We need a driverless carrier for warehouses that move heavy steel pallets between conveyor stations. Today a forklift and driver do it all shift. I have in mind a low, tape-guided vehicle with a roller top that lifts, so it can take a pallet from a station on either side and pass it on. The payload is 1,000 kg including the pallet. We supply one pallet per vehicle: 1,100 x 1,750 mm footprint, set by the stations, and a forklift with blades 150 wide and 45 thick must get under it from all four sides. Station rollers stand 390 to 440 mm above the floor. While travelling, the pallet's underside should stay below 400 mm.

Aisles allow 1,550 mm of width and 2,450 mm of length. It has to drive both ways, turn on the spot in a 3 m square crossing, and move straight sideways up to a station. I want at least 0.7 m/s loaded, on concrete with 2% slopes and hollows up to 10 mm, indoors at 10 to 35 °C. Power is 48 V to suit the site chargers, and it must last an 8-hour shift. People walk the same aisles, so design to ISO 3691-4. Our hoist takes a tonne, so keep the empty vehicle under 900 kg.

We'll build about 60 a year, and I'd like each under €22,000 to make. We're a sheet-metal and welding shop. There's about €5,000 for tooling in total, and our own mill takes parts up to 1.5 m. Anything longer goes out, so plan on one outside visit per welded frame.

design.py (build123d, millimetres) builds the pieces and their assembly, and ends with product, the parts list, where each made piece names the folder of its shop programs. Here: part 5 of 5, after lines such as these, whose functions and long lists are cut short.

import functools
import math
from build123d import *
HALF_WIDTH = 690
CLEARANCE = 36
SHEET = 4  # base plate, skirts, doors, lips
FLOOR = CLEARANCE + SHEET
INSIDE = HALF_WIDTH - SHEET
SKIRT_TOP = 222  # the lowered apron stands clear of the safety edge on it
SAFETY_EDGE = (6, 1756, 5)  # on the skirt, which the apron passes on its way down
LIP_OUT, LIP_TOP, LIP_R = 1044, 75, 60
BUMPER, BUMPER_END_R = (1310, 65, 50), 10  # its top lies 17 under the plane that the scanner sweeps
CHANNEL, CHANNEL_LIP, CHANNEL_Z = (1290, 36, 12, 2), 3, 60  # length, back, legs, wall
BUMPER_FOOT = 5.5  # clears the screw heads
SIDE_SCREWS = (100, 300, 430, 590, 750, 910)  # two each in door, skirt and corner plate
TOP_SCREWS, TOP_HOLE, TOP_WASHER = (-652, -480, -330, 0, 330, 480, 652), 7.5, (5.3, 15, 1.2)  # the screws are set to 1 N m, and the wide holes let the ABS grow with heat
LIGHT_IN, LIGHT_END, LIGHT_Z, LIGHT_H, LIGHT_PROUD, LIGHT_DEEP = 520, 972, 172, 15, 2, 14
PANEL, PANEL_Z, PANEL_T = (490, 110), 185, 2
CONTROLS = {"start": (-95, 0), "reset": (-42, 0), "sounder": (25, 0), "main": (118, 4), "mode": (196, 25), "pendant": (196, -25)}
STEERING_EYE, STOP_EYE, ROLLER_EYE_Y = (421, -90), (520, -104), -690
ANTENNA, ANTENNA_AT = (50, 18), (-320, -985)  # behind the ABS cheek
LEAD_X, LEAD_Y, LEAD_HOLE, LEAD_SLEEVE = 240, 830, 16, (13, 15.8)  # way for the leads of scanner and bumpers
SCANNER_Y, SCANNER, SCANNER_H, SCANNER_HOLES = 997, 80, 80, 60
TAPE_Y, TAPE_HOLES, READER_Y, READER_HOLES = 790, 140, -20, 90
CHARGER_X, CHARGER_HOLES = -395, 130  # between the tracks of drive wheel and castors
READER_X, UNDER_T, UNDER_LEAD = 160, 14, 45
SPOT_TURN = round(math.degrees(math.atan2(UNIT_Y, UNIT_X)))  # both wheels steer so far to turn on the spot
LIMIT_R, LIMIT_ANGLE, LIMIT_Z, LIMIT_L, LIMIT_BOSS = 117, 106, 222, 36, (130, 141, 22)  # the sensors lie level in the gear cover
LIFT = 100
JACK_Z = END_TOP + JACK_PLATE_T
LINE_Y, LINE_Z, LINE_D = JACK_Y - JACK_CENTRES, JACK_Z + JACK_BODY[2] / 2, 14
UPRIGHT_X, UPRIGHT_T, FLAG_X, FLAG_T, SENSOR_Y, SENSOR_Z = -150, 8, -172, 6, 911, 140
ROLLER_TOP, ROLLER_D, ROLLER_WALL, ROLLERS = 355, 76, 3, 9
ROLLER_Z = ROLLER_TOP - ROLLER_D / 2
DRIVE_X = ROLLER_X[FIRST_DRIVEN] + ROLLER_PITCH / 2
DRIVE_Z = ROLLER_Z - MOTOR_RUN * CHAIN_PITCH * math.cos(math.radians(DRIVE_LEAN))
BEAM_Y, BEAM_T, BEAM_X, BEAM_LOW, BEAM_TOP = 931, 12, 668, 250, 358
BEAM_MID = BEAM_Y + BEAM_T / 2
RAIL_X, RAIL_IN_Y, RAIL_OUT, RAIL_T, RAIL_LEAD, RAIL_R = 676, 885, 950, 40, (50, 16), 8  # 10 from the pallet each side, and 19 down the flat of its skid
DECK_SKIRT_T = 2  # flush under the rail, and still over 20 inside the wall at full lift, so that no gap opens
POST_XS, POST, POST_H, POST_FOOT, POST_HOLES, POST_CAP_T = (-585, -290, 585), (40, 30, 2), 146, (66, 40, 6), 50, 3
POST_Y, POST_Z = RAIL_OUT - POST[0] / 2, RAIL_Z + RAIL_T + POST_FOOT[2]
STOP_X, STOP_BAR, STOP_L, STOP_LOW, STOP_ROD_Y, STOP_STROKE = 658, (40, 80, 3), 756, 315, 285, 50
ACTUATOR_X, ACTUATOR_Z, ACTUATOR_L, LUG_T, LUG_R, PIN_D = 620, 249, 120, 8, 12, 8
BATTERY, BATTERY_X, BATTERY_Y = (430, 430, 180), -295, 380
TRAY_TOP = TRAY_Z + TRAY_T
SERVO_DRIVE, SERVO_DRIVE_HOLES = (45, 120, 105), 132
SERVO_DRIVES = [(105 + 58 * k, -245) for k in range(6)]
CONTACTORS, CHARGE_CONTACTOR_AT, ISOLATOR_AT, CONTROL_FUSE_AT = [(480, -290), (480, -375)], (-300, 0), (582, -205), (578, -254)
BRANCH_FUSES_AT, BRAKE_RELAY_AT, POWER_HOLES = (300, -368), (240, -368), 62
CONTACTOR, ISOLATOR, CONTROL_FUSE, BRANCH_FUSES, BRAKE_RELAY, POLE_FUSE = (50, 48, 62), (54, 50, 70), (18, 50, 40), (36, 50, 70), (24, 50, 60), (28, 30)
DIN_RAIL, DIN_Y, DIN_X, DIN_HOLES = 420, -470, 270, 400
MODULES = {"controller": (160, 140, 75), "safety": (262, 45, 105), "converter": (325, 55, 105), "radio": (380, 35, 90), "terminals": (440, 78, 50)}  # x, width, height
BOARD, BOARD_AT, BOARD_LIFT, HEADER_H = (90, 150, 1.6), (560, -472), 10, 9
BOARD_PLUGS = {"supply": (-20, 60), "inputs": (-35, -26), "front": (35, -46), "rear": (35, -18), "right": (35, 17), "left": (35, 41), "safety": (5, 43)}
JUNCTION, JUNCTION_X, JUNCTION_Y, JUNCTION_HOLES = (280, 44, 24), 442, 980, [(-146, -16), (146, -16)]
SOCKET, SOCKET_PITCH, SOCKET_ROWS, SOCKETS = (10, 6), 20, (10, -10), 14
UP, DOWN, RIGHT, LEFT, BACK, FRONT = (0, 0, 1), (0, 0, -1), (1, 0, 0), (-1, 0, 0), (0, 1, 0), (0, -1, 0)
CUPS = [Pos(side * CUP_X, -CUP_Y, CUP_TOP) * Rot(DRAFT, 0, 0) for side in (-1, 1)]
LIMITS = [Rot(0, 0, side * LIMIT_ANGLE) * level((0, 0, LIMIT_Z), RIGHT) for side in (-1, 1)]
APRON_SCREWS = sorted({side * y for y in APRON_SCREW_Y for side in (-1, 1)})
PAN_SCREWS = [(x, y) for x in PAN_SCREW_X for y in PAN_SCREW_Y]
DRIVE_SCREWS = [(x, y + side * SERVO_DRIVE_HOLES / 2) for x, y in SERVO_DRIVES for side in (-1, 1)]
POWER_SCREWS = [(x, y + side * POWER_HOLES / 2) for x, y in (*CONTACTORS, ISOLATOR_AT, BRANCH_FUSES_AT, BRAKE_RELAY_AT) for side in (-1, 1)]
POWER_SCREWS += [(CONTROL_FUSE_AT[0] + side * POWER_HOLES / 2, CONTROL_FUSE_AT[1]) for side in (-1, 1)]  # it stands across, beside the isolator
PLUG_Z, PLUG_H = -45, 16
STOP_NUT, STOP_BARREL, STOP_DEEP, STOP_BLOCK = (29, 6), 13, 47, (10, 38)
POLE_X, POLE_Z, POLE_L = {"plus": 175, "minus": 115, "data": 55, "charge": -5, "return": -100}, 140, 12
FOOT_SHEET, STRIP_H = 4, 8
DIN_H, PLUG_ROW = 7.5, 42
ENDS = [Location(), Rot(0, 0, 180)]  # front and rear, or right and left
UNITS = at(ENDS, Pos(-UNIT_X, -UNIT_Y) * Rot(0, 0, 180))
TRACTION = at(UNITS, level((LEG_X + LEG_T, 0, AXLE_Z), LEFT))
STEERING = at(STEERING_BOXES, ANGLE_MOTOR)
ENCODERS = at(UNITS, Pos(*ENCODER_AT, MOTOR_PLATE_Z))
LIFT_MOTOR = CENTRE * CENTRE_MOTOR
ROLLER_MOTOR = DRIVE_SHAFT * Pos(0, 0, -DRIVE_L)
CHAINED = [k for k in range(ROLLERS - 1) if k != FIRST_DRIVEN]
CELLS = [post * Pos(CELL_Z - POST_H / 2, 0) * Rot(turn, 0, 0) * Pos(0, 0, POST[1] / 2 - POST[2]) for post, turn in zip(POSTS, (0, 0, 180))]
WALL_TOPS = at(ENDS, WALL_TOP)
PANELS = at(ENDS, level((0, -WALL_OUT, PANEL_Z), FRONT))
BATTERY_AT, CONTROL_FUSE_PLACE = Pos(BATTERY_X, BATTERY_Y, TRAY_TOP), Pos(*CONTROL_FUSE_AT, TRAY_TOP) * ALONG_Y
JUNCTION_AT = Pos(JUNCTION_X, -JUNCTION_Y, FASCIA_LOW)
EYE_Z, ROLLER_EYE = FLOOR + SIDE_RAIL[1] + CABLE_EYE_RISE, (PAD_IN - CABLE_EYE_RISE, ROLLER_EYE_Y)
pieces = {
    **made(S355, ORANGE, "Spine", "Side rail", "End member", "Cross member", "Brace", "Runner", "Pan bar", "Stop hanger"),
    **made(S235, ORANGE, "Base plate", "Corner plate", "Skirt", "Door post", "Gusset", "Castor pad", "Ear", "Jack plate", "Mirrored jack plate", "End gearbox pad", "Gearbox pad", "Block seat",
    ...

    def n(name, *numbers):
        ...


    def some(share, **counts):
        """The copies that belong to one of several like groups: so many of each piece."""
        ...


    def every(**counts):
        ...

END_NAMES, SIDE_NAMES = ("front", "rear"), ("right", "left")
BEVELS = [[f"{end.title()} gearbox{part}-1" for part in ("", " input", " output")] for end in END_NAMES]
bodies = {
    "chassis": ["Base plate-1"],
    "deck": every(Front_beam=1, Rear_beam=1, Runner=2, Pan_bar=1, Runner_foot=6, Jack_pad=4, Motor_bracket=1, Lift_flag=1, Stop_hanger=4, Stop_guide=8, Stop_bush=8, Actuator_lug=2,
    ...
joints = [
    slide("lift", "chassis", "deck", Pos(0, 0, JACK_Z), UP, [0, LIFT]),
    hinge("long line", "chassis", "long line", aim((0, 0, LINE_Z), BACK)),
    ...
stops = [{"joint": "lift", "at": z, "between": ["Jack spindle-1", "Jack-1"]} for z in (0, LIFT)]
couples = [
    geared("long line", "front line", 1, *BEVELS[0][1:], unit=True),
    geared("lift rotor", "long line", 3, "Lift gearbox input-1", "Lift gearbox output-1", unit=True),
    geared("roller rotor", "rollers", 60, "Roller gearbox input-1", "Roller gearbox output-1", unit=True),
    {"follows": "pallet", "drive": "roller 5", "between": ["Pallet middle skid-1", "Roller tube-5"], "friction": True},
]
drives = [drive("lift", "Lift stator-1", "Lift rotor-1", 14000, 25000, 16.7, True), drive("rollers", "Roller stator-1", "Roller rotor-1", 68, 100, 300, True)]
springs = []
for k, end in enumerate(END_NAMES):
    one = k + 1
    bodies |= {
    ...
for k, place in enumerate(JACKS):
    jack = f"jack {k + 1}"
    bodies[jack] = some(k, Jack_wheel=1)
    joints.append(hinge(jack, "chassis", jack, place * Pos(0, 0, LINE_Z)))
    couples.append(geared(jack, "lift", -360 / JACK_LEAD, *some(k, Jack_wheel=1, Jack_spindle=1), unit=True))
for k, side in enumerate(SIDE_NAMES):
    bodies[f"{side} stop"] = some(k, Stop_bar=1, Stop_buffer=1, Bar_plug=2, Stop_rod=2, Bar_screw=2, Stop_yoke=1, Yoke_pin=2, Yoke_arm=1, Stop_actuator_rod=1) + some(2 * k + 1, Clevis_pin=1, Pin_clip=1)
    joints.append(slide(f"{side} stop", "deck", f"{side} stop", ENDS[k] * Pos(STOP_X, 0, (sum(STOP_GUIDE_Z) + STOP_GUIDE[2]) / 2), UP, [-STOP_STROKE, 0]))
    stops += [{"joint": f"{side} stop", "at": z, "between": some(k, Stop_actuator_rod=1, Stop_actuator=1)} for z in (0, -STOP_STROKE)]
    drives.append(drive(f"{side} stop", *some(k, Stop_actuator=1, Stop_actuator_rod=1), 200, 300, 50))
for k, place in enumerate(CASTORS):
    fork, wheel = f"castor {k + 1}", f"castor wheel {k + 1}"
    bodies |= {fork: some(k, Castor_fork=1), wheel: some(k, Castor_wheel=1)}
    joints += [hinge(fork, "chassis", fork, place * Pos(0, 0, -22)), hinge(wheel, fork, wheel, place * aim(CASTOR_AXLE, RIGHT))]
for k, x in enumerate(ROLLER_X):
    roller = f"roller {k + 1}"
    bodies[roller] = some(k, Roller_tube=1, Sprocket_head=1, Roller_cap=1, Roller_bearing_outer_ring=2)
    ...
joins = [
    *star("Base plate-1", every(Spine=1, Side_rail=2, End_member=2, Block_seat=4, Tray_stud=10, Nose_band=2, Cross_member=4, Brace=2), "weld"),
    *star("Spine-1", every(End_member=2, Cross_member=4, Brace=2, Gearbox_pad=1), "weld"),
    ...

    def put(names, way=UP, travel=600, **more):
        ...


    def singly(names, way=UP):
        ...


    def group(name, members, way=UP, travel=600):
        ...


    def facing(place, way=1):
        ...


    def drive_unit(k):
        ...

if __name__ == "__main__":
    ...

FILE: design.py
    def lift_line(k):
        out, right = Plane(ENDS[k]).y_dir * -1, Plane(ENDS[k]).x_dir
        line = [put([name], out, 100) for name in (f"Long coupling-{2 * k + 1}", f"Long shaft-{k + 1}", f"Long coupling-{2 * k + 2}")]
        line.append(put(BEVELS[k], out, 100))
        for j, way in ((2 * k, -right), (2 * k + 1, right)):
            line += [put([name], way, 100) for name in (f"Cross coupling-{2 * j + 1}", f"Cross shaft-{j + 1}", f"Cross coupling-{2 * j + 2}")]
            line.append(put(some(j, Jack=1, Jack_worm=1, Jack_wheel=1, Jack_spindle=1), way, 100))
        return line

    def pallet_stop(k):
        along, out = Plane(ENDS[k]).y_dir, Plane(ENDS[k]).x_dir
        return [
            put(some(k, Stop_actuator=1, Stop_actuator_rod=1), DOWN, 200), put(some(2 * k, Clevis_pin=1), along, 50), put(some(2 * k, Pin_clip=1), out, 20),
            *group(f"{SIDE_NAMES[k]} yoke", [put(some(k, Stop_yoke=1)), put(some(k, Yoke_arm=1), DOWN, 100)], out, 150), put(some(k, Stop_rod=2)), put(some(k, Yoke_pin=2), out, 60),
            put(some(2 * k + 1, Clevis_pin=1), along, 50), put(some(2 * k + 1, Pin_clip=1), out, 20),
            put(some(k, Middle_apron=1, End_apron=1, Mirrored_end_apron=1)), put(some(k, Apron_screw=len(APRON_SCREWS))),
            put(some(k, Stop_bar=1)), put(some(k, Bar_screw=2)), put(some(k, Stop_buffer=1), -out, 60), put(some(2 * k, Bar_plug=1), -along, 60), put(some(2 * k + 1, Bar_plug=1), along, 60),
        ]

    def roller_set(k):
        bearings = [some(2 * k + j, Roller_bearing_inner_ring=1, Roller_bearing_outer_ring=1) for j in (0, 1)]
        return group(f"roller set {k + 1}", [
            put(some(k, Roller_tube=1)), put(some(k, Sprocket_head=1), FRONT, 60), put(some(k, Roller_cap=1), BACK, 60), put(bearings[0], FRONT, 60), put(some(k, Roller_axle=1), BACK, 1900),
            put(bearings[1], BACK, 60),
        ])

    def end_cover(k):
        out, up = facing(PANELS[k]), facing(WALL_TOPS[k])
        fittings = [put(every(Start_button=1, Reset_button=1, Sounder=1, Main_switch=1, Mode_switch=1, Pendant_socket=1), out, 100), put(every(Fitting_nut=6), -out, 200)]
        behind = lambda drop: {"path": [tuple(up * -drop), tuple(out * -250)]}
        return [
            put(some(k, Junction_box=1), out, 100), put(some(k, Box_screw=2), UP, 30),
            *group(f"{END_NAMES[k]} cover", [
                put(some(k, Fascia=1)), put(some(k, Light_lens=2), out, 100), put(some(k, Light_bar=2), -out, 200),
                put([("Control panel-1", "Rear panel-1")[k]], out, 100), put(some(k, Panel_screw=2), out, 100), put(some(k, Panel_nut=2), -out, 200), *(fittings if k == 0 else []),
                put(some(k, Stop_button=2, Stop_button_head=2), up, 100), {"put": some(k, Stop_button_nut=2), **behind(12)}, {"put": some(k, Stop_contacts=2), **behind(2)},
            ], out, 200),
            put(some(k, Fascia_washer=len(TOP_SCREWS)), up, 100), put(some(k, Fascia_screw=len(TOP_SCREWS), Lifting_eye=2), up, 100), put(some(k, Tab_screw=2), out, 100),
            put(some(k, Bumper_channel=1), out, 100), put(some(k, Channel_screw=7), out, 100), put(some(k, Bumper=1), out, 100),
        ]

    def sensor_post(k):
        post = every(Sensor_post=2, Right_sensor_post=1)[k]
        return group(f"post {k + 1}", [put(some(k, Post_foot=1)), put([post]), put(some(k, Post_cap=1)), put(some(k, Photocell=1), DOWN, 150), put(some(k, Photocell_screw=2), facing(CELLS[k]), 50)])

    # Guide blocks and the lift's posts and jack heads lie loose until the part that runs in them is on; their screws go in last, from above.
    # In service: isolator and control fuse through the right door; wheels and castors from below; jacks and junction boxes with a fascia off.
    # Drives, board and battery from above, at any height of the deck: rails, guards and skirts come off, the rollers over one pan are unchained and lifted from their slots, and the pan comes off.
    order = [
        *singly(every(Base_plate=1, Spine=1)), put(every(End_member=2)), put(every(Side_rail=2)), put(every(Cross_member=4)), put(every(Brace=2)), put(every(Block_seat=4, Tray_stud=10, Gearbox_pad=1)),
        put(every(Corner_plate=4)), put(every(Skirt=4)), put(every(Door_post=4, Gusset=4)), put(every(Ear=4)), put(every(Castor_pad=4, Jack_plate=2, Mirrored_jack_plate=2, End_gearbox_pad=2)),
        put(every(Nose_band=2, Sensor_upright=1)), put(every(Lip_plate=2)), put(every(Slot_roof=2)), put(every(Pillar=4, Cover_tab=4, Door_lintel=2, Cable_eye=5)), put(every(Pillar_web=4)), put(every(Top_bar=2)),
        put(every(Traction_grommet=2, Actuator_grommet=2), BACK, 20), put(every(Roller_grommet=1, Safety_edge=2)), put(every(Antenna=1), FRONT, 100),
        *(step for k, out in enumerate((FRONT, BACK)) for step in (put(some(k, Long_cable_sleeve=1), -Vector(out), 110), put(some(k, Short_cable_sleeve=1), out, 30))),
        put(every(Castor_plate=4, Castor_fork=4, Castor_wheel=4), DOWN, 250), put(every(Castor_screw=16), DOWN, 250),
        put(every(Tape_sensor=2, Tag_reader=1, Charging_contacts=1), DOWN, 50), put(every(Sensor_screw=8), DOWN, 50),
        *(step for k in (0, 1) for step in group(f"{END_NAMES[k]} scanner", [*singly(some(k, Scanner_bracket=1, Scanner=1)), put(some(k, Scanner_screw=4), DOWN, 50)], DOWN, 120)),
        put(every(Bracket_screw=8), DOWN, 50),
        *drive_unit(0), *drive_unit(1), put(every(Block_screw=8)),
        *group("lift drive", [
            put(every(Lift_gearbox=1, Lift_gearbox_output=1, Lift_gearbox_input=1)), put(every(Lift_stator=1, Lift_rotor=1, Lift_brake=1, Lift_encoder=1), RIGHT, 100), put(every(Lift_motor_screw=4), RIGHT, 220),
            *lift_line(0), *lift_line(1), put(every(Long_coupling_screw=8, Cross_coupling_screw=16), UP, 100),
        ]),
        put(every(Lift_gearbox_screw=4, End_gearbox_screw=8, Jack_screw=16, Lift_bush=4)), put(every(Bush_screw=12, Lift_post=4)), put(n("Limit sensor", 5, 6), RIGHT, 50), put(n("Sensor nut", 5, 6), RIGHT, 50),
        *group("electrics", [
            put(every(Electrical_tray=1)), put(every(Servo_drive=6, Contactor=2, Control_fuse=1, Branch_fuses=1, Brake_relay=1, Isolator=1, Mounting_rail=1, Standoff=6)), put(every(Unit_screw=len(DRIVE_SCREWS + POWER_SCREWS), Mounting_rail_screw=2, Output_board=1)),
            put(every(Board_screw=6, Vehicle_controller=1, Safety_controller=1, Converter=1, Radio=1, Distribution_block=1)),
        ]),
        put(every(Battery_tray=1, Charge_contactor=1)), put(every(Tray_screw=8, Charge_contactor_screw=2)), put(every(Battery=1)), put(every(Main_fuse=1, Charge_fuse=1), FRONT, 40),
        *group("padded strap", [put(every(Battery_strap=1)), put(every(Strap_pad=1), DOWN, 200)]), put(every(Strap_screw=2)),
        *(step for k, way in enumerate((RIGHT, LEFT)) for step in (
            put(some(k, Side_door=1), way, 50), put(some(k, Door_screw=4), way, 50), put(some(k, Side_cable_sleeve=1), way, 50),
            put(some(k, Door_channel=1, Side_channel=2), way, 100), put(some(k, Side_channel_screw=2 * len(SIDE_SCREWS)), way, 100), put(some(k, Side_bumper=1), way, 100),
        )),
        *group("deck frame", [
            put(every(Runner=2, Pan_bar=1)), put(every(Runner_foot=6)), put(every(Front_beam=1, Rear_beam=1)), put(every(Jack_pad=4, Stop_hanger=4, Lift_flag=1), DOWN, 200),
            put(every(Stop_guide=8, Actuator_lug=2)), put(every(Motor_bracket=1), BACK, 100), put(every(Stop_bush=8), UP, 40),
            put(every(Clamp_plate=1), DOWN, 150), put(every(Roller_gearbox=1, Roller_gearbox_output=1, Roller_gearbox_input=1), BACK, 100), put(every(Roller_gearbox_screw=4), BACK, 150),
            put(every(Roller_stator=1, Roller_rotor=1, Roller_brake=1, Roller_encoder=1), BACK, 100), put(every(Roller_motor_screw=4), BACK, 180),
            put(every(Roller_key=1), LEFT, 15), *(put([name], FRONT, 100) for name in ("Motor sprocket-1", "End washer-3", "End screw-3")),
            *pallet_stop(0), *pallet_stop(1),
        ]),
        put(every(Pad_washer=12)), put(every(Jack_head_screw=8, Lift_post_screw=4)), put(every(Right_pan=1, Left_pan=1)), put(every(Pan_screw=2 * len(PAN_SCREWS))),
        *(step for k in range(ROLLERS) for step in roller_set(k)),
        put(every(Axle_screw=ROLLERS)),
        {"put": every(Deck_chain=len(CHAINED), Motor_chain=2), "in_place": "threaded"},
        *end_cover(0), *end_cover(1),
        *(step for k in (0, 1) for step in group(f"{END_NAMES[k]} deck skirt", [put(some(k, Deck_skirt=1)), put(some(k, Corner_shroud=2))])),
        put(every(Chain_guard=2)), put(every(Guide_rail=2)), put(every(Rail_sleeve=22)), put(every(Rail_washer=16)), put(every(Rail_screw=16)),
        *(step for k in range(3) for step in sensor_post(k)), put(every(Post_screw=6)),
        *group("load", [
            put(every(Pallet_middle_skid=1, Pallet_end_skid=2)), put(every(Pallet_side_skid=2)), put(every(Pallet_side_block=3, Pallet_end_block=2, Pallet_corner_block=4)),
            put(n("Pallet side tube", 1, 3)), put(n("Pallet end tube", 1, 3) + every(Pallet_joist=3)), put(every(Pallet_sheet=1)),
            put(n("Pallet side tube", 2, 4)), put(n("Pallet end tube", 2, 4) + every(Pallet_bar=2, Pallet_locator=4)), put(every(Pallet_pin=8)),
        ]),
    ]

    # ============================================================ cables
    # 48 V rail, 125 A: main fuse on the battery's pole, isolator, two contactors in series, distribution block; 25 mm2.
    # Charging, 50 A: 63 A fuse on the charging pole, charge contactor, contacts, and back to the return pole. The safety controller closes this contactor only at standstill on the
    #   charger's tag, so the contacts are dead while driving, after a stop and with the isolator off.
    # 48 V control rail, 8 A: isolator and 10 A fuse to the converter, which the main switch on the panel turns on.
    # 24 V rail, 15 A: converter to the branch fuses, and from them to vehicle controller (4 A), safety controller (4 A), radio (1 A) and output board (6 A);
    #   the controllers' trunks carry it on to both junction boxes, whose sockets are fused at 1 A.
    # Servo drives 1 to 6 (30 A, 70 A peak, each on a fused 6 mm2 pair): front traction, front steering, rear traction, rear steering, lift, rollers.
    #   One hybrid cable to each motor carries its three phases (2.5 mm2 to the large motors, 1.5 to the small), its encoder, and its brake where it has one, which the drive's 24 V brake output lifts.
    #   With the mode switch at tow, the brake relay lifts both traction brakes from a 24 V pack at the pendant socket, so that a dead vehicle can be pushed.
    # Stop circuit, two channels: four stop buttons, four bumpers, two safety edges under the aprons and the reset button, through the junction boxes to the safety controller.
    #   This drops both contactors, takes the torque off all six drives through the bus cable, which also carries CANopen, and opens the supply of both stop actuators; the brakes then close.
    # Scanners: the warning field, 2 m, has the vehicle controller slow down. The protective field, 0.7 m at 0.78 m/s, in which 0.3 m stop 1,800 kg, has the safety controller order
    #   a stop on the motors and take the torque off at standstill; the vehicle goes on by itself when the field is clear. Steered over 2 degrees or docking, it is held to 0.15 m/s
    #   with the sounder on, from which it stops in 27 mm, within the side bumper's 35. On the spot, the wheels are held to 0.065 m/s.
    # Inputs of the vehicle controller, through the junction boxes: warning fields, tape sensors, angle encoders, steering and lift limit sensors, start button, mode switch, pendant; the tag reader directly.
    # Output board, 24 V 5 A, switched by the vehicle controller: four light bars, sounder, two button lamps, and the commands of both stop actuators (1.7 A each, with their own drivers).
    #   Their up and down signals pass through the board to the safety controller: no travel unless both bars are up, and no transfer until the one on that side is down.
    RED, BLACK, MOTOR_CABLE, GREY, YELLOW, VIOLET = "red rubber", "black rubber", "orange rubber", "grey rubber", "yellow rubber", "#6a4a9c rubber"
    BEND, MOTOR_LANE, CROSS_LANE, TRUNK_LANE, UNDER_SHAFT = 3.5, 258, 235, 222, JACK_Z + 6  # bend radius in diameters; heights at which cables run

    def cable(d, finish, *way):
        """A cable through corner points; a name among them is the body that carries the points after it."""
        body, points = "chassis", []
        for item in way:
            if isinstance(item, str):
                body = item
            else:
                points.append((body, Vector(item)))
        legs = [(b - a).normalized() for (_, a), (_, b) in zip(points, points[1:])]
        through = [(*points[0], legs[0])]
        for (body, corner), before, after in zip(points[1:], legs, legs[1:]):
            back = BEND * d * math.tan(math.radians(before.get_angle(after)) / 2)
            through += [(body, corner - before * back, before), (body, corner + after * back, after)]
        return {"d": d, "finish": finish, "through": [[body, tuple(point), tuple(way)] for body, point, way in [*through, (*points[-1], legs[-1])]]}

    def within(frame, *way):
        return [item if isinstance(item, str) else tuple((frame * Pos(item)).position) for item in way]

    def drop(z, socket):
        """Across at height z, and down into a socket."""
        return [(*socket[:2], z), socket]

    def hop(start, z, socket):
        return [start, (*start[:2], z), *drop(z, socket)]

    def round_front(start, z, socket):
        """Out in front of the mounting rail, and along it."""
        return [start, (*start[:2], z), (start[0], DIN_Y - 95, z), (socket[0], DIN_Y - 95, z), *drop(z, socket)]

    def strip(place, size, along, base=TRAY_TOP):
        return place[0], place[1] + along, base + size[2] + STRIP_H

    def control_fuse(along):
        return within(CONTROL_FUSE_PLACE, (0, along, CONTROL_FUSE[2] + STRIP_H))[0]

    def servo(k, along):
        return strip(SERVO_DRIVES[k], SERVO_DRIVE, along)

    def port(name, row, across):
        return MODULES[name][0] + across, DIN_Y + row * PLUG_ROW, TRAY_TOP + MODULES[name][2] + STRIP_H

    def header(name):
        return BOARD_AT[0] + BOARD_PLUGS[name][0], BOARD_AT[1] + BOARD_PLUGS[name][1], TRAY_TOP + BOARD_LIFT + BOARD[2] + HEADER_H

    def socket(row, k):
        return within(JUNCTION_AT, ((k - (SOCKETS - 1) / 2) * SOCKET_PITCH, SOCKET_ROWS[row], JUNCTION[2] + SOCKET[1]))[0]

    def pole(name, y):
        """From a pole of the battery, or from the fuse on it, forward to y."""
        x, z, fuse = BATTERY_X + POLE_X[name], TRAY_TOP + POLE_Z, POLE_FUSE[1] * (name in ("plus", "charge"))
        return [(x, BATTERY_Y - BATTERY[1] / 2 - POLE_L - fuse, z), (x, y, z)]

    def plug(motor, frame):
        """The mouth of a motor's plug, which looks along the motor."""
        return within(motor, (0, frame / 2 + PLUG_H / 2, PLUG_Z - 14))[0]

    def into_box(k, x):
        """From a lane under the cross shaft, up into socket k of the box's inner row."""
        return hop((x, INNER_ROW, UNDER_SHAFT), 200 + 7 * k, socket(0, k))

    def from_panel(name, k, z):
        x, height = CONTROLS[name]
        return hop((x, OUTER_ROW, PANEL_Z + height + 10.5), z, socket(1, k))

    def trunk(end, k, finish, source):
        """From the tray to one of the first sockets of a junction box; to the rear it runs beside the spine."""
        x, side, z = 279 - 9 * k, 8 * k - 72, TRUNK_LANE + 24 - 8 * k
        bay = [(x, -600, z), (x, -600, UNDER_SHAFT)] if end == 0 else [(side, -300 - 12 * k, z), (side, -300 - 12 * k, UNDER_SHAFT), (side, 622 + 8 * k, UNDER_SHAFT), (-x, 622 + 8 * k, UNDER_SHAFT)]
        return cable(7 if k else 4.5, finish, source, (*source[:2], z), *bay, *within(ENDS[end], *into_box(k, x)))

    POWER_LANE, INNER_ROW, OUTER_ROW = TRAY_TOP + POLE_Z, socket(0, 0)[1], socket(1, 0)[1]
    MINUS, CHARGE_IN = port("terminals", -1, 6), strip(CHARGE_CONTACTOR_AT, CONTACTOR, 12, FLOOR)
    cables = [
        cable(10, RED, *pole("plus", -105), (ISOLATOR_AT[0], -105, POWER_LANE), *drop(POWER_LANE, strip(ISOLATOR_AT, ISOLATOR, 12))),
        cable(10, RED, *hop(strip(ISOLATOR_AT, ISOLATOR, -12), 195, strip(CONTACTORS[0], CONTACTOR, 12))),
        cable(10, RED, *hop(strip(CONTACTORS[0], CONTACTOR, -12), 185, strip(CONTACTORS[1], CONTACTOR, 2))),
        cable(10, RED, *hop(strip(CONTACTORS[1], CONTACTOR, -13), 185, port("terminals", -1, 25))),
        cable(10, BLACK, *pole("minus", -120), (MINUS[0], -120, POWER_LANE), (MINUS[0], -200, POWER_LANE), (MINUS[0], -300, 240), *drop(240, MINUS)),
        cable(8, RED, *pole("charge", CHARGE_IN[1]), CHARGE_IN),
        cable(8, RED, *hop(strip(CHARGE_CONTACTOR_AT, CONTACTOR, -2, FLOOR), 150, (CHARGER_X, -5, CLEARANCE))),
        cable(8, BLACK, *pole("return", 5), (CHARGER_X, 5, CLEARANCE)),
        cable(5, YELLOW, *hop(port("safety", 1, -18), 228, (30, -140, 135)), (-80, -88, 135), (-240, -50, 135), *drop(135, strip(CHARGE_CONTACTOR_AT, CONTACTOR, -14, FLOOR))),
        cable(5, VIOLET, *pole("data", -135), (60, -135, POWER_LANE), (60, -200, 205), *drop(205, port("controller", 1, -60))),
        *(cable(8, BLACK, *hop(port("terminals", 1, 11 * k - 30), TRUNK_LANE - 2, servo(k, -45))) for k in range(6)),
        cable(5, RED, *hop(strip(ISOLATOR_AT, ISOLATOR, 0), 178, control_fuse(-14))),
        cable(5, RED, control_fuse(14), (*control_fuse(14)[:2], 178), (505, -250, 178), (505, -250, 248), *drop(248, port("converter", 1, 18))),
        cable(3.5, BLACK, *hop(port("radio", 1, 9), MOTOR_LANE - 3, (204, -600, UNDER_SHAFT + 7)), (204, -962, UNDER_SHAFT + 7), (150, -962, 135), (-200, -962, 135),
              (-262, ANTENNA_AT[1], 135), (ANTENNA_AT[0] + ANTENNA[0] / 2, ANTENNA_AT[1], 135)),
        cable(5, BLACK, *hop(port("terminals", -1, -28), 217, port("converter", -1, 20))),
        cable(5, GREY, *hop(port("converter", 1, 4), 210, strip(BRANCH_FUSES_AT, BRANCH_FUSES, -15))),
        *(cable(5, GREY, *hop(strip(BRANCH_FUSES_AT, BRANCH_FUSES, along), z, end)) for along, z, end in
          ((-8, 210, port("safety", 1, 11)), (0, 197, port("radio", 1, -9)), (8, 180, port("controller", 1, 62)), (15, 228, header("supply")))),
        cable(7, YELLOW, *round_front(port("safety", -1, 14), 216, header("safety"))),
        cable(5, GREY, *hop(port("safety", 1, -11), 210, strip(BRAKE_RELAY_AT, BRAKE_RELAY, -12))),
        *(cable(5, GREY, *hop(strip(BRAKE_RELAY_AT, BRAKE_RELAY, 6 * k), 229, servo(k, -33))) for k in (0, 2)),
        cable(5, VIOLET, *hop(port("controller", -1, 60), 210, port("safety", -1, 5))),
        cable(5, VIOLET, *hop(port("safety", 1, -3), 210, servo(0, -20))),
        *(cable(5, VIOLET, *hop(servo(k, 5), 210, servo(k + 1, -20))) for k in range(5)),
        *(cable(5, YELLOW, *hop(port("safety", 1, 5 + 12 * k), 234 - 6 * k, strip(place, CONTACTOR, 13 * k))) for k, place in enumerate(CONTACTORS)),
        cable(5, VIOLET, *hop(port("controller", 1, 35), 228, port("radio", 1, 0))),
        cable(7, GREY, *round_front(port("controller", -1, 45), 190, header("inputs"))),
        cable(5, GREY, (READER_X, READER_Y, CLEARANCE), (READER_X, READER_Y, 100), (135, -140, 100), (135, -140, 200), *drop(200, port("controller", 1, -25))),
        trunk(0, 0, RED, port("converter", 1, -10)),
        cable(12, MOTOR_CABLE, plug(LIFT_MOTOR, 80), (190, 0, LINE_Z + 48), (260, -60, MOTOR_LANE), *drop(MOTOR_LANE, servo(4, 45))),

        cable(10, MOTOR_CABLE, "deck", plug(ROLLER_MOTOR, 60), (DRIVE_X, -660, DRIVE_Z - 38), (320, -660, DRIVE_Z - 38), (320, -660, 70),  # the loop follows the lift
              "chassis", (*ROLLER_EYE, 70), (*ROLLER_EYE, MOTOR_LANE), *drop(MOTOR_LANE, servo(5, 45))),
        *(cable(4.5, GREY, *from_panel(name, k, z)) for k, (name, z) in enumerate((("pendant", 188), ("mode", 238), ("main", 245), ("sounder", 252), ("reset", 258), ("start", 264)))),
        *(cable(4.5, GREY, (FLAG_X + 41, -SENSOR_Y, z), (x, -SENSOR_Y, z), *hop((x, OUTER_ROW, z), 276 + 8 * k, socket(1, 6 + k)))
          for k, (x, z) in enumerate(((-109, SENSOR_Z), (-115, SENSOR_Z + LIFT)))),
    ]
    gap = -(BEAM_Y + BEAM_T + RAIL_OUT - DECK_SKIRT_T) / 2  # between beam and deck skirt
    for cell, x, k, z in zip(CELLS, POST_XS, (11, 10, 12), (278, 270, 270)):
        start, beside = within(cell, (-17, 0, -6))[0], x - math.copysign(20, x)
        cables.append(cable(3.5, GREY, "deck", start, (*start[:2], start[2] - 10), (x, -BEAM_MID, POST_Z + 15), (x, -BEAM_MID, BEAM_TOP + 4), (x, gap, BEAM_TOP - 10), (beside, gap, ROLLER_Z + 5),
                            (beside, gap, 170), "chassis", *hop((x + 5 * (x > 0), INNER_ROW, 170), z, socket(0, k))))  # the loop follows the lift
    limits = [within(UNITS[0] * place, (0, 0, LIMIT_R + LIMIT_L), (0, 0, LIMIT_R + LIMIT_L + 25)) for place in LIMITS]
    encoder, motor = within(ENCODERS[0], (0, 19, -34))[0], plug(STEERING[0], 60)
    buttons = [within(cup, (5, STOP_BLOCK[1] / 2 - 6, 8 - STOP_DEEP), (5, 36, 8 - STOP_DEEP)) for cup in CUPS]
    for k, end in enumerate(END_NAMES):
        wall, lane = functools.partial(within, ENDS[k]), (CROSS_LANE, MOTOR_LANE)[k]  # the front unit's cables pass under the pan bar
        steering_loop = [(205, 0, 148), "chassis", (240, -160, 180), (335, -160, 180), (335, 40, 180), *((STEERING_EYE[0], y, z) for y, z in ((40, 180), (-40, EYE_Z), (-135, EYE_Z))), (365, -185, 110)]
        lift_loop = ["deck", (ACTUATOR_X, 30, ACTUATOR_Z - 88), (ACTUATOR_X, 30, 70), "chassis", (STOP_EYE[0], 30, 70), (STOP_EYE[0], 30, EYE_Z)]
        to_board = ([(STOP_EYE[0], -440, EYE_Z)], [(-STOP_EYE[0], 132, EYE_Z), (495, 132, EYE_Z), (495, -130, EYE_Z), (512, -170, EYE_Z + 9), (512, -385, EYE_Z + 9), (595, -385, EYE_Z + 9)])[k]
        edge = (INSIDE + SHEET / 2 - SAFETY_EDGE[0] / 2, 10 - SAFETY_EDGE[1] / 2, SKIRT_TOP + SAFETY_EDGE[2] / 2)
        cables += [
            trunk(k, 1, YELLOW, port("safety", -1, 10 * k - 14)),
            trunk(k, 2, VIOLET, port("controller", -1, 10 - 30 * k)),
            trunk(k, 3, GREY, header(end)),
            cable(12, MOTOR_CABLE, f"{end} swivel", plug(TRACTION[k], 80), *within(UNITS[k], *steering_loop, (300, -430, 110), (-165, -430, 110), (-165, -430, lane)),
                  *drop(lane, servo(2 * k, 45))),
            cable(10, MOTOR_CABLE, f"{end} float", *wall(motor, (motor[0], -260, motor[2]), "chassis", (motor[0], -260, lane)), *([(110, 110, lane)] if k else []), *drop(lane, servo(2 * k + 1, 45))),
            cable(6, GREY, *wall(*lift_loop), *to_board, *drop(to_board[-1][2], header(SIDE_NAMES[k]))),
            cable(3.5, YELLOW, *wall(edge, (socket(0, 13)[0], *edge[1:]), *drop(edge[2], socket(0, 13)))),
            cable(4.5, YELLOW, *wall((SCANNER / 2, -SCANNER_Y, CHANNEL_Z - 3), (LEAD_X + 3, -SCANNER_Y, CHANNEL_Z - 3), (LEAD_X + 3, -820, CHANNEL_Z - 3), (LEAD_X + 3, -820, UNDER_SHAFT), *into_box(4, LEAD_X + 3))),
            cable(4.5, YELLOW, *wall((LEAD_X - 3, -LIP_OUT - BUMPER_FOOT, CHANNEL_Z + 3), (LEAD_X - 3, -820, CHANNEL_Z + 3), (LEAD_X - 3, -820, UNDER_SHAFT), *into_box(5, LEAD_X - 3))),
            cable(4.5, VIOLET, f"{end} float", *wall(encoder, "chassis", (encoder[0], -715, UNDER_SHAFT), (231, -715, UNDER_SHAFT), *into_box(6, 231))),
            *(cable(3.5, GREY, f"{end} float", *wall(*start, (x, start[1][1], LIMIT_Z - 14), "chassis", (x, turn, LIMIT_Z - 14), (x, turn, UNDER_SHAFT), (row, turn, UNDER_SHAFT), *into_box(j, row)))
              for start, x, turn, row, j in zip(limits, (-30, -40), (-730, -740), (225, 219), (7, 8))),
            cable(4.5, VIOLET, *wall((UNDER_LEAD, -TAPE_Y, CLEARANCE), (UNDER_LEAD, -TAPE_Y, UNDER_SHAFT), (213, -TAPE_Y, UNDER_SHAFT), *into_box(9, 213))),
            cable(4.5, YELLOW, *wall((HALF_WIDTH + BUMPER_FOOT, -LEAD_Y, CHANNEL_Z), (636, -LEAD_Y, CHANNEL_Z), (636, -LEAD_Y, UNDER_SHAFT), (288, -LEAD_Y, UNDER_SHAFT),
                                     (288, -980, UNDER_SHAFT), (288, -980, 185), (490, -980, 185), *drop(185, socket(1, 10)))),  # side bumper, behind the castor
            cable(4.5, YELLOW, *wall(*buttons[0], (-380, OUTER_ROW, 294), *drop(294, socket(1, 8)))),
            cable(4.5, YELLOW, *wall(*buttons[1], (250, -980, 300), (250, -980, 215), (470, -980, 215), *drop(215, socket(1, 9)))),  # the right-hand leads have a loop, so that the fascia stands off while they are plugged
            cable(3.5, GREY, *wall((-535, -1017, LIGHT_Z + 6), (-535, -1017, 200), (-535, -980, 200), (-535, -980, 286), (-500, INNER_ROW, 286), (540, INNER_ROW, 286), *drop(286, socket(1, 13)))),
            cable(3.5, GREY, *wall((535, -1017, LIGHT_Z + 6), (535, -1017, 225), (330, -1017, 225), (330, -1010, 190), (520, -1010, 190), *drop(190, socket(1, 12)))),
        ]

    product = {
        "name": "Roller-deck pallet AGV, 1000 kg",
        "yearly": 60,
        "pieces": pieces,
        "bodies": bodies,
        "joins": joins,
        "joints": joints,
        "stops": stops,
        "couples": couples,
        "springs": springs,
        "drives": drives,
        "cables": cables,
        "order": order,
        # A leg is screwed to its ring gear, and both dowel holes are drilled and reamed through the gear into it; the two are numbered and stay a pair
        "tolerances": {"together": [["Ring gear", "Wheel leg"]]},
        "rolls": {"along": FRONT, "wheels": [["front wheel", "Tyre-1"], ["rear wheel", "Tyre-2"], *([f"castor wheel {k}", f"Castor wheel-{k}"] for k in range(1, 5))]},
        "tools": [{"on": "Roller axle-5", "at": [0, 0, ROLLER_TOP], "payload_kg": 1000}],
        "carries": [{"on": n("Roller tube", *range(2, 9)), "newtons": 9810}],
        "show": [
            {"move": {"roll": 600}, "seconds": 1.5},
            {"move": {"front steering": SPOT_TURN, "rear steering": SPOT_TURN}, "seconds": 0.8},
            {"move": {"front steering": 0, "rear steering": 0}, "seconds": 0.8},
            {"move": {"lift": LIFT}, "seconds": 1.2},
            {"move": {"right stop": -STOP_STROKE, "left stop": -STOP_STROKE}, "seconds": 0.6},
            {"move": {"rollers": 720}, "seconds": 1.8},
        ],
        "spec": {
            "size": [2 * (HALF_WIDTH + BUMPER[1]), 2 * (LIP_OUT + BUMPER[1]), None],
            "grams": 900000,  # an estimate by parts: 790 kg for the vehicle and 110 kg for the pallet on it
            "volts": 48,
            "run_hours": 8,
        },
    }
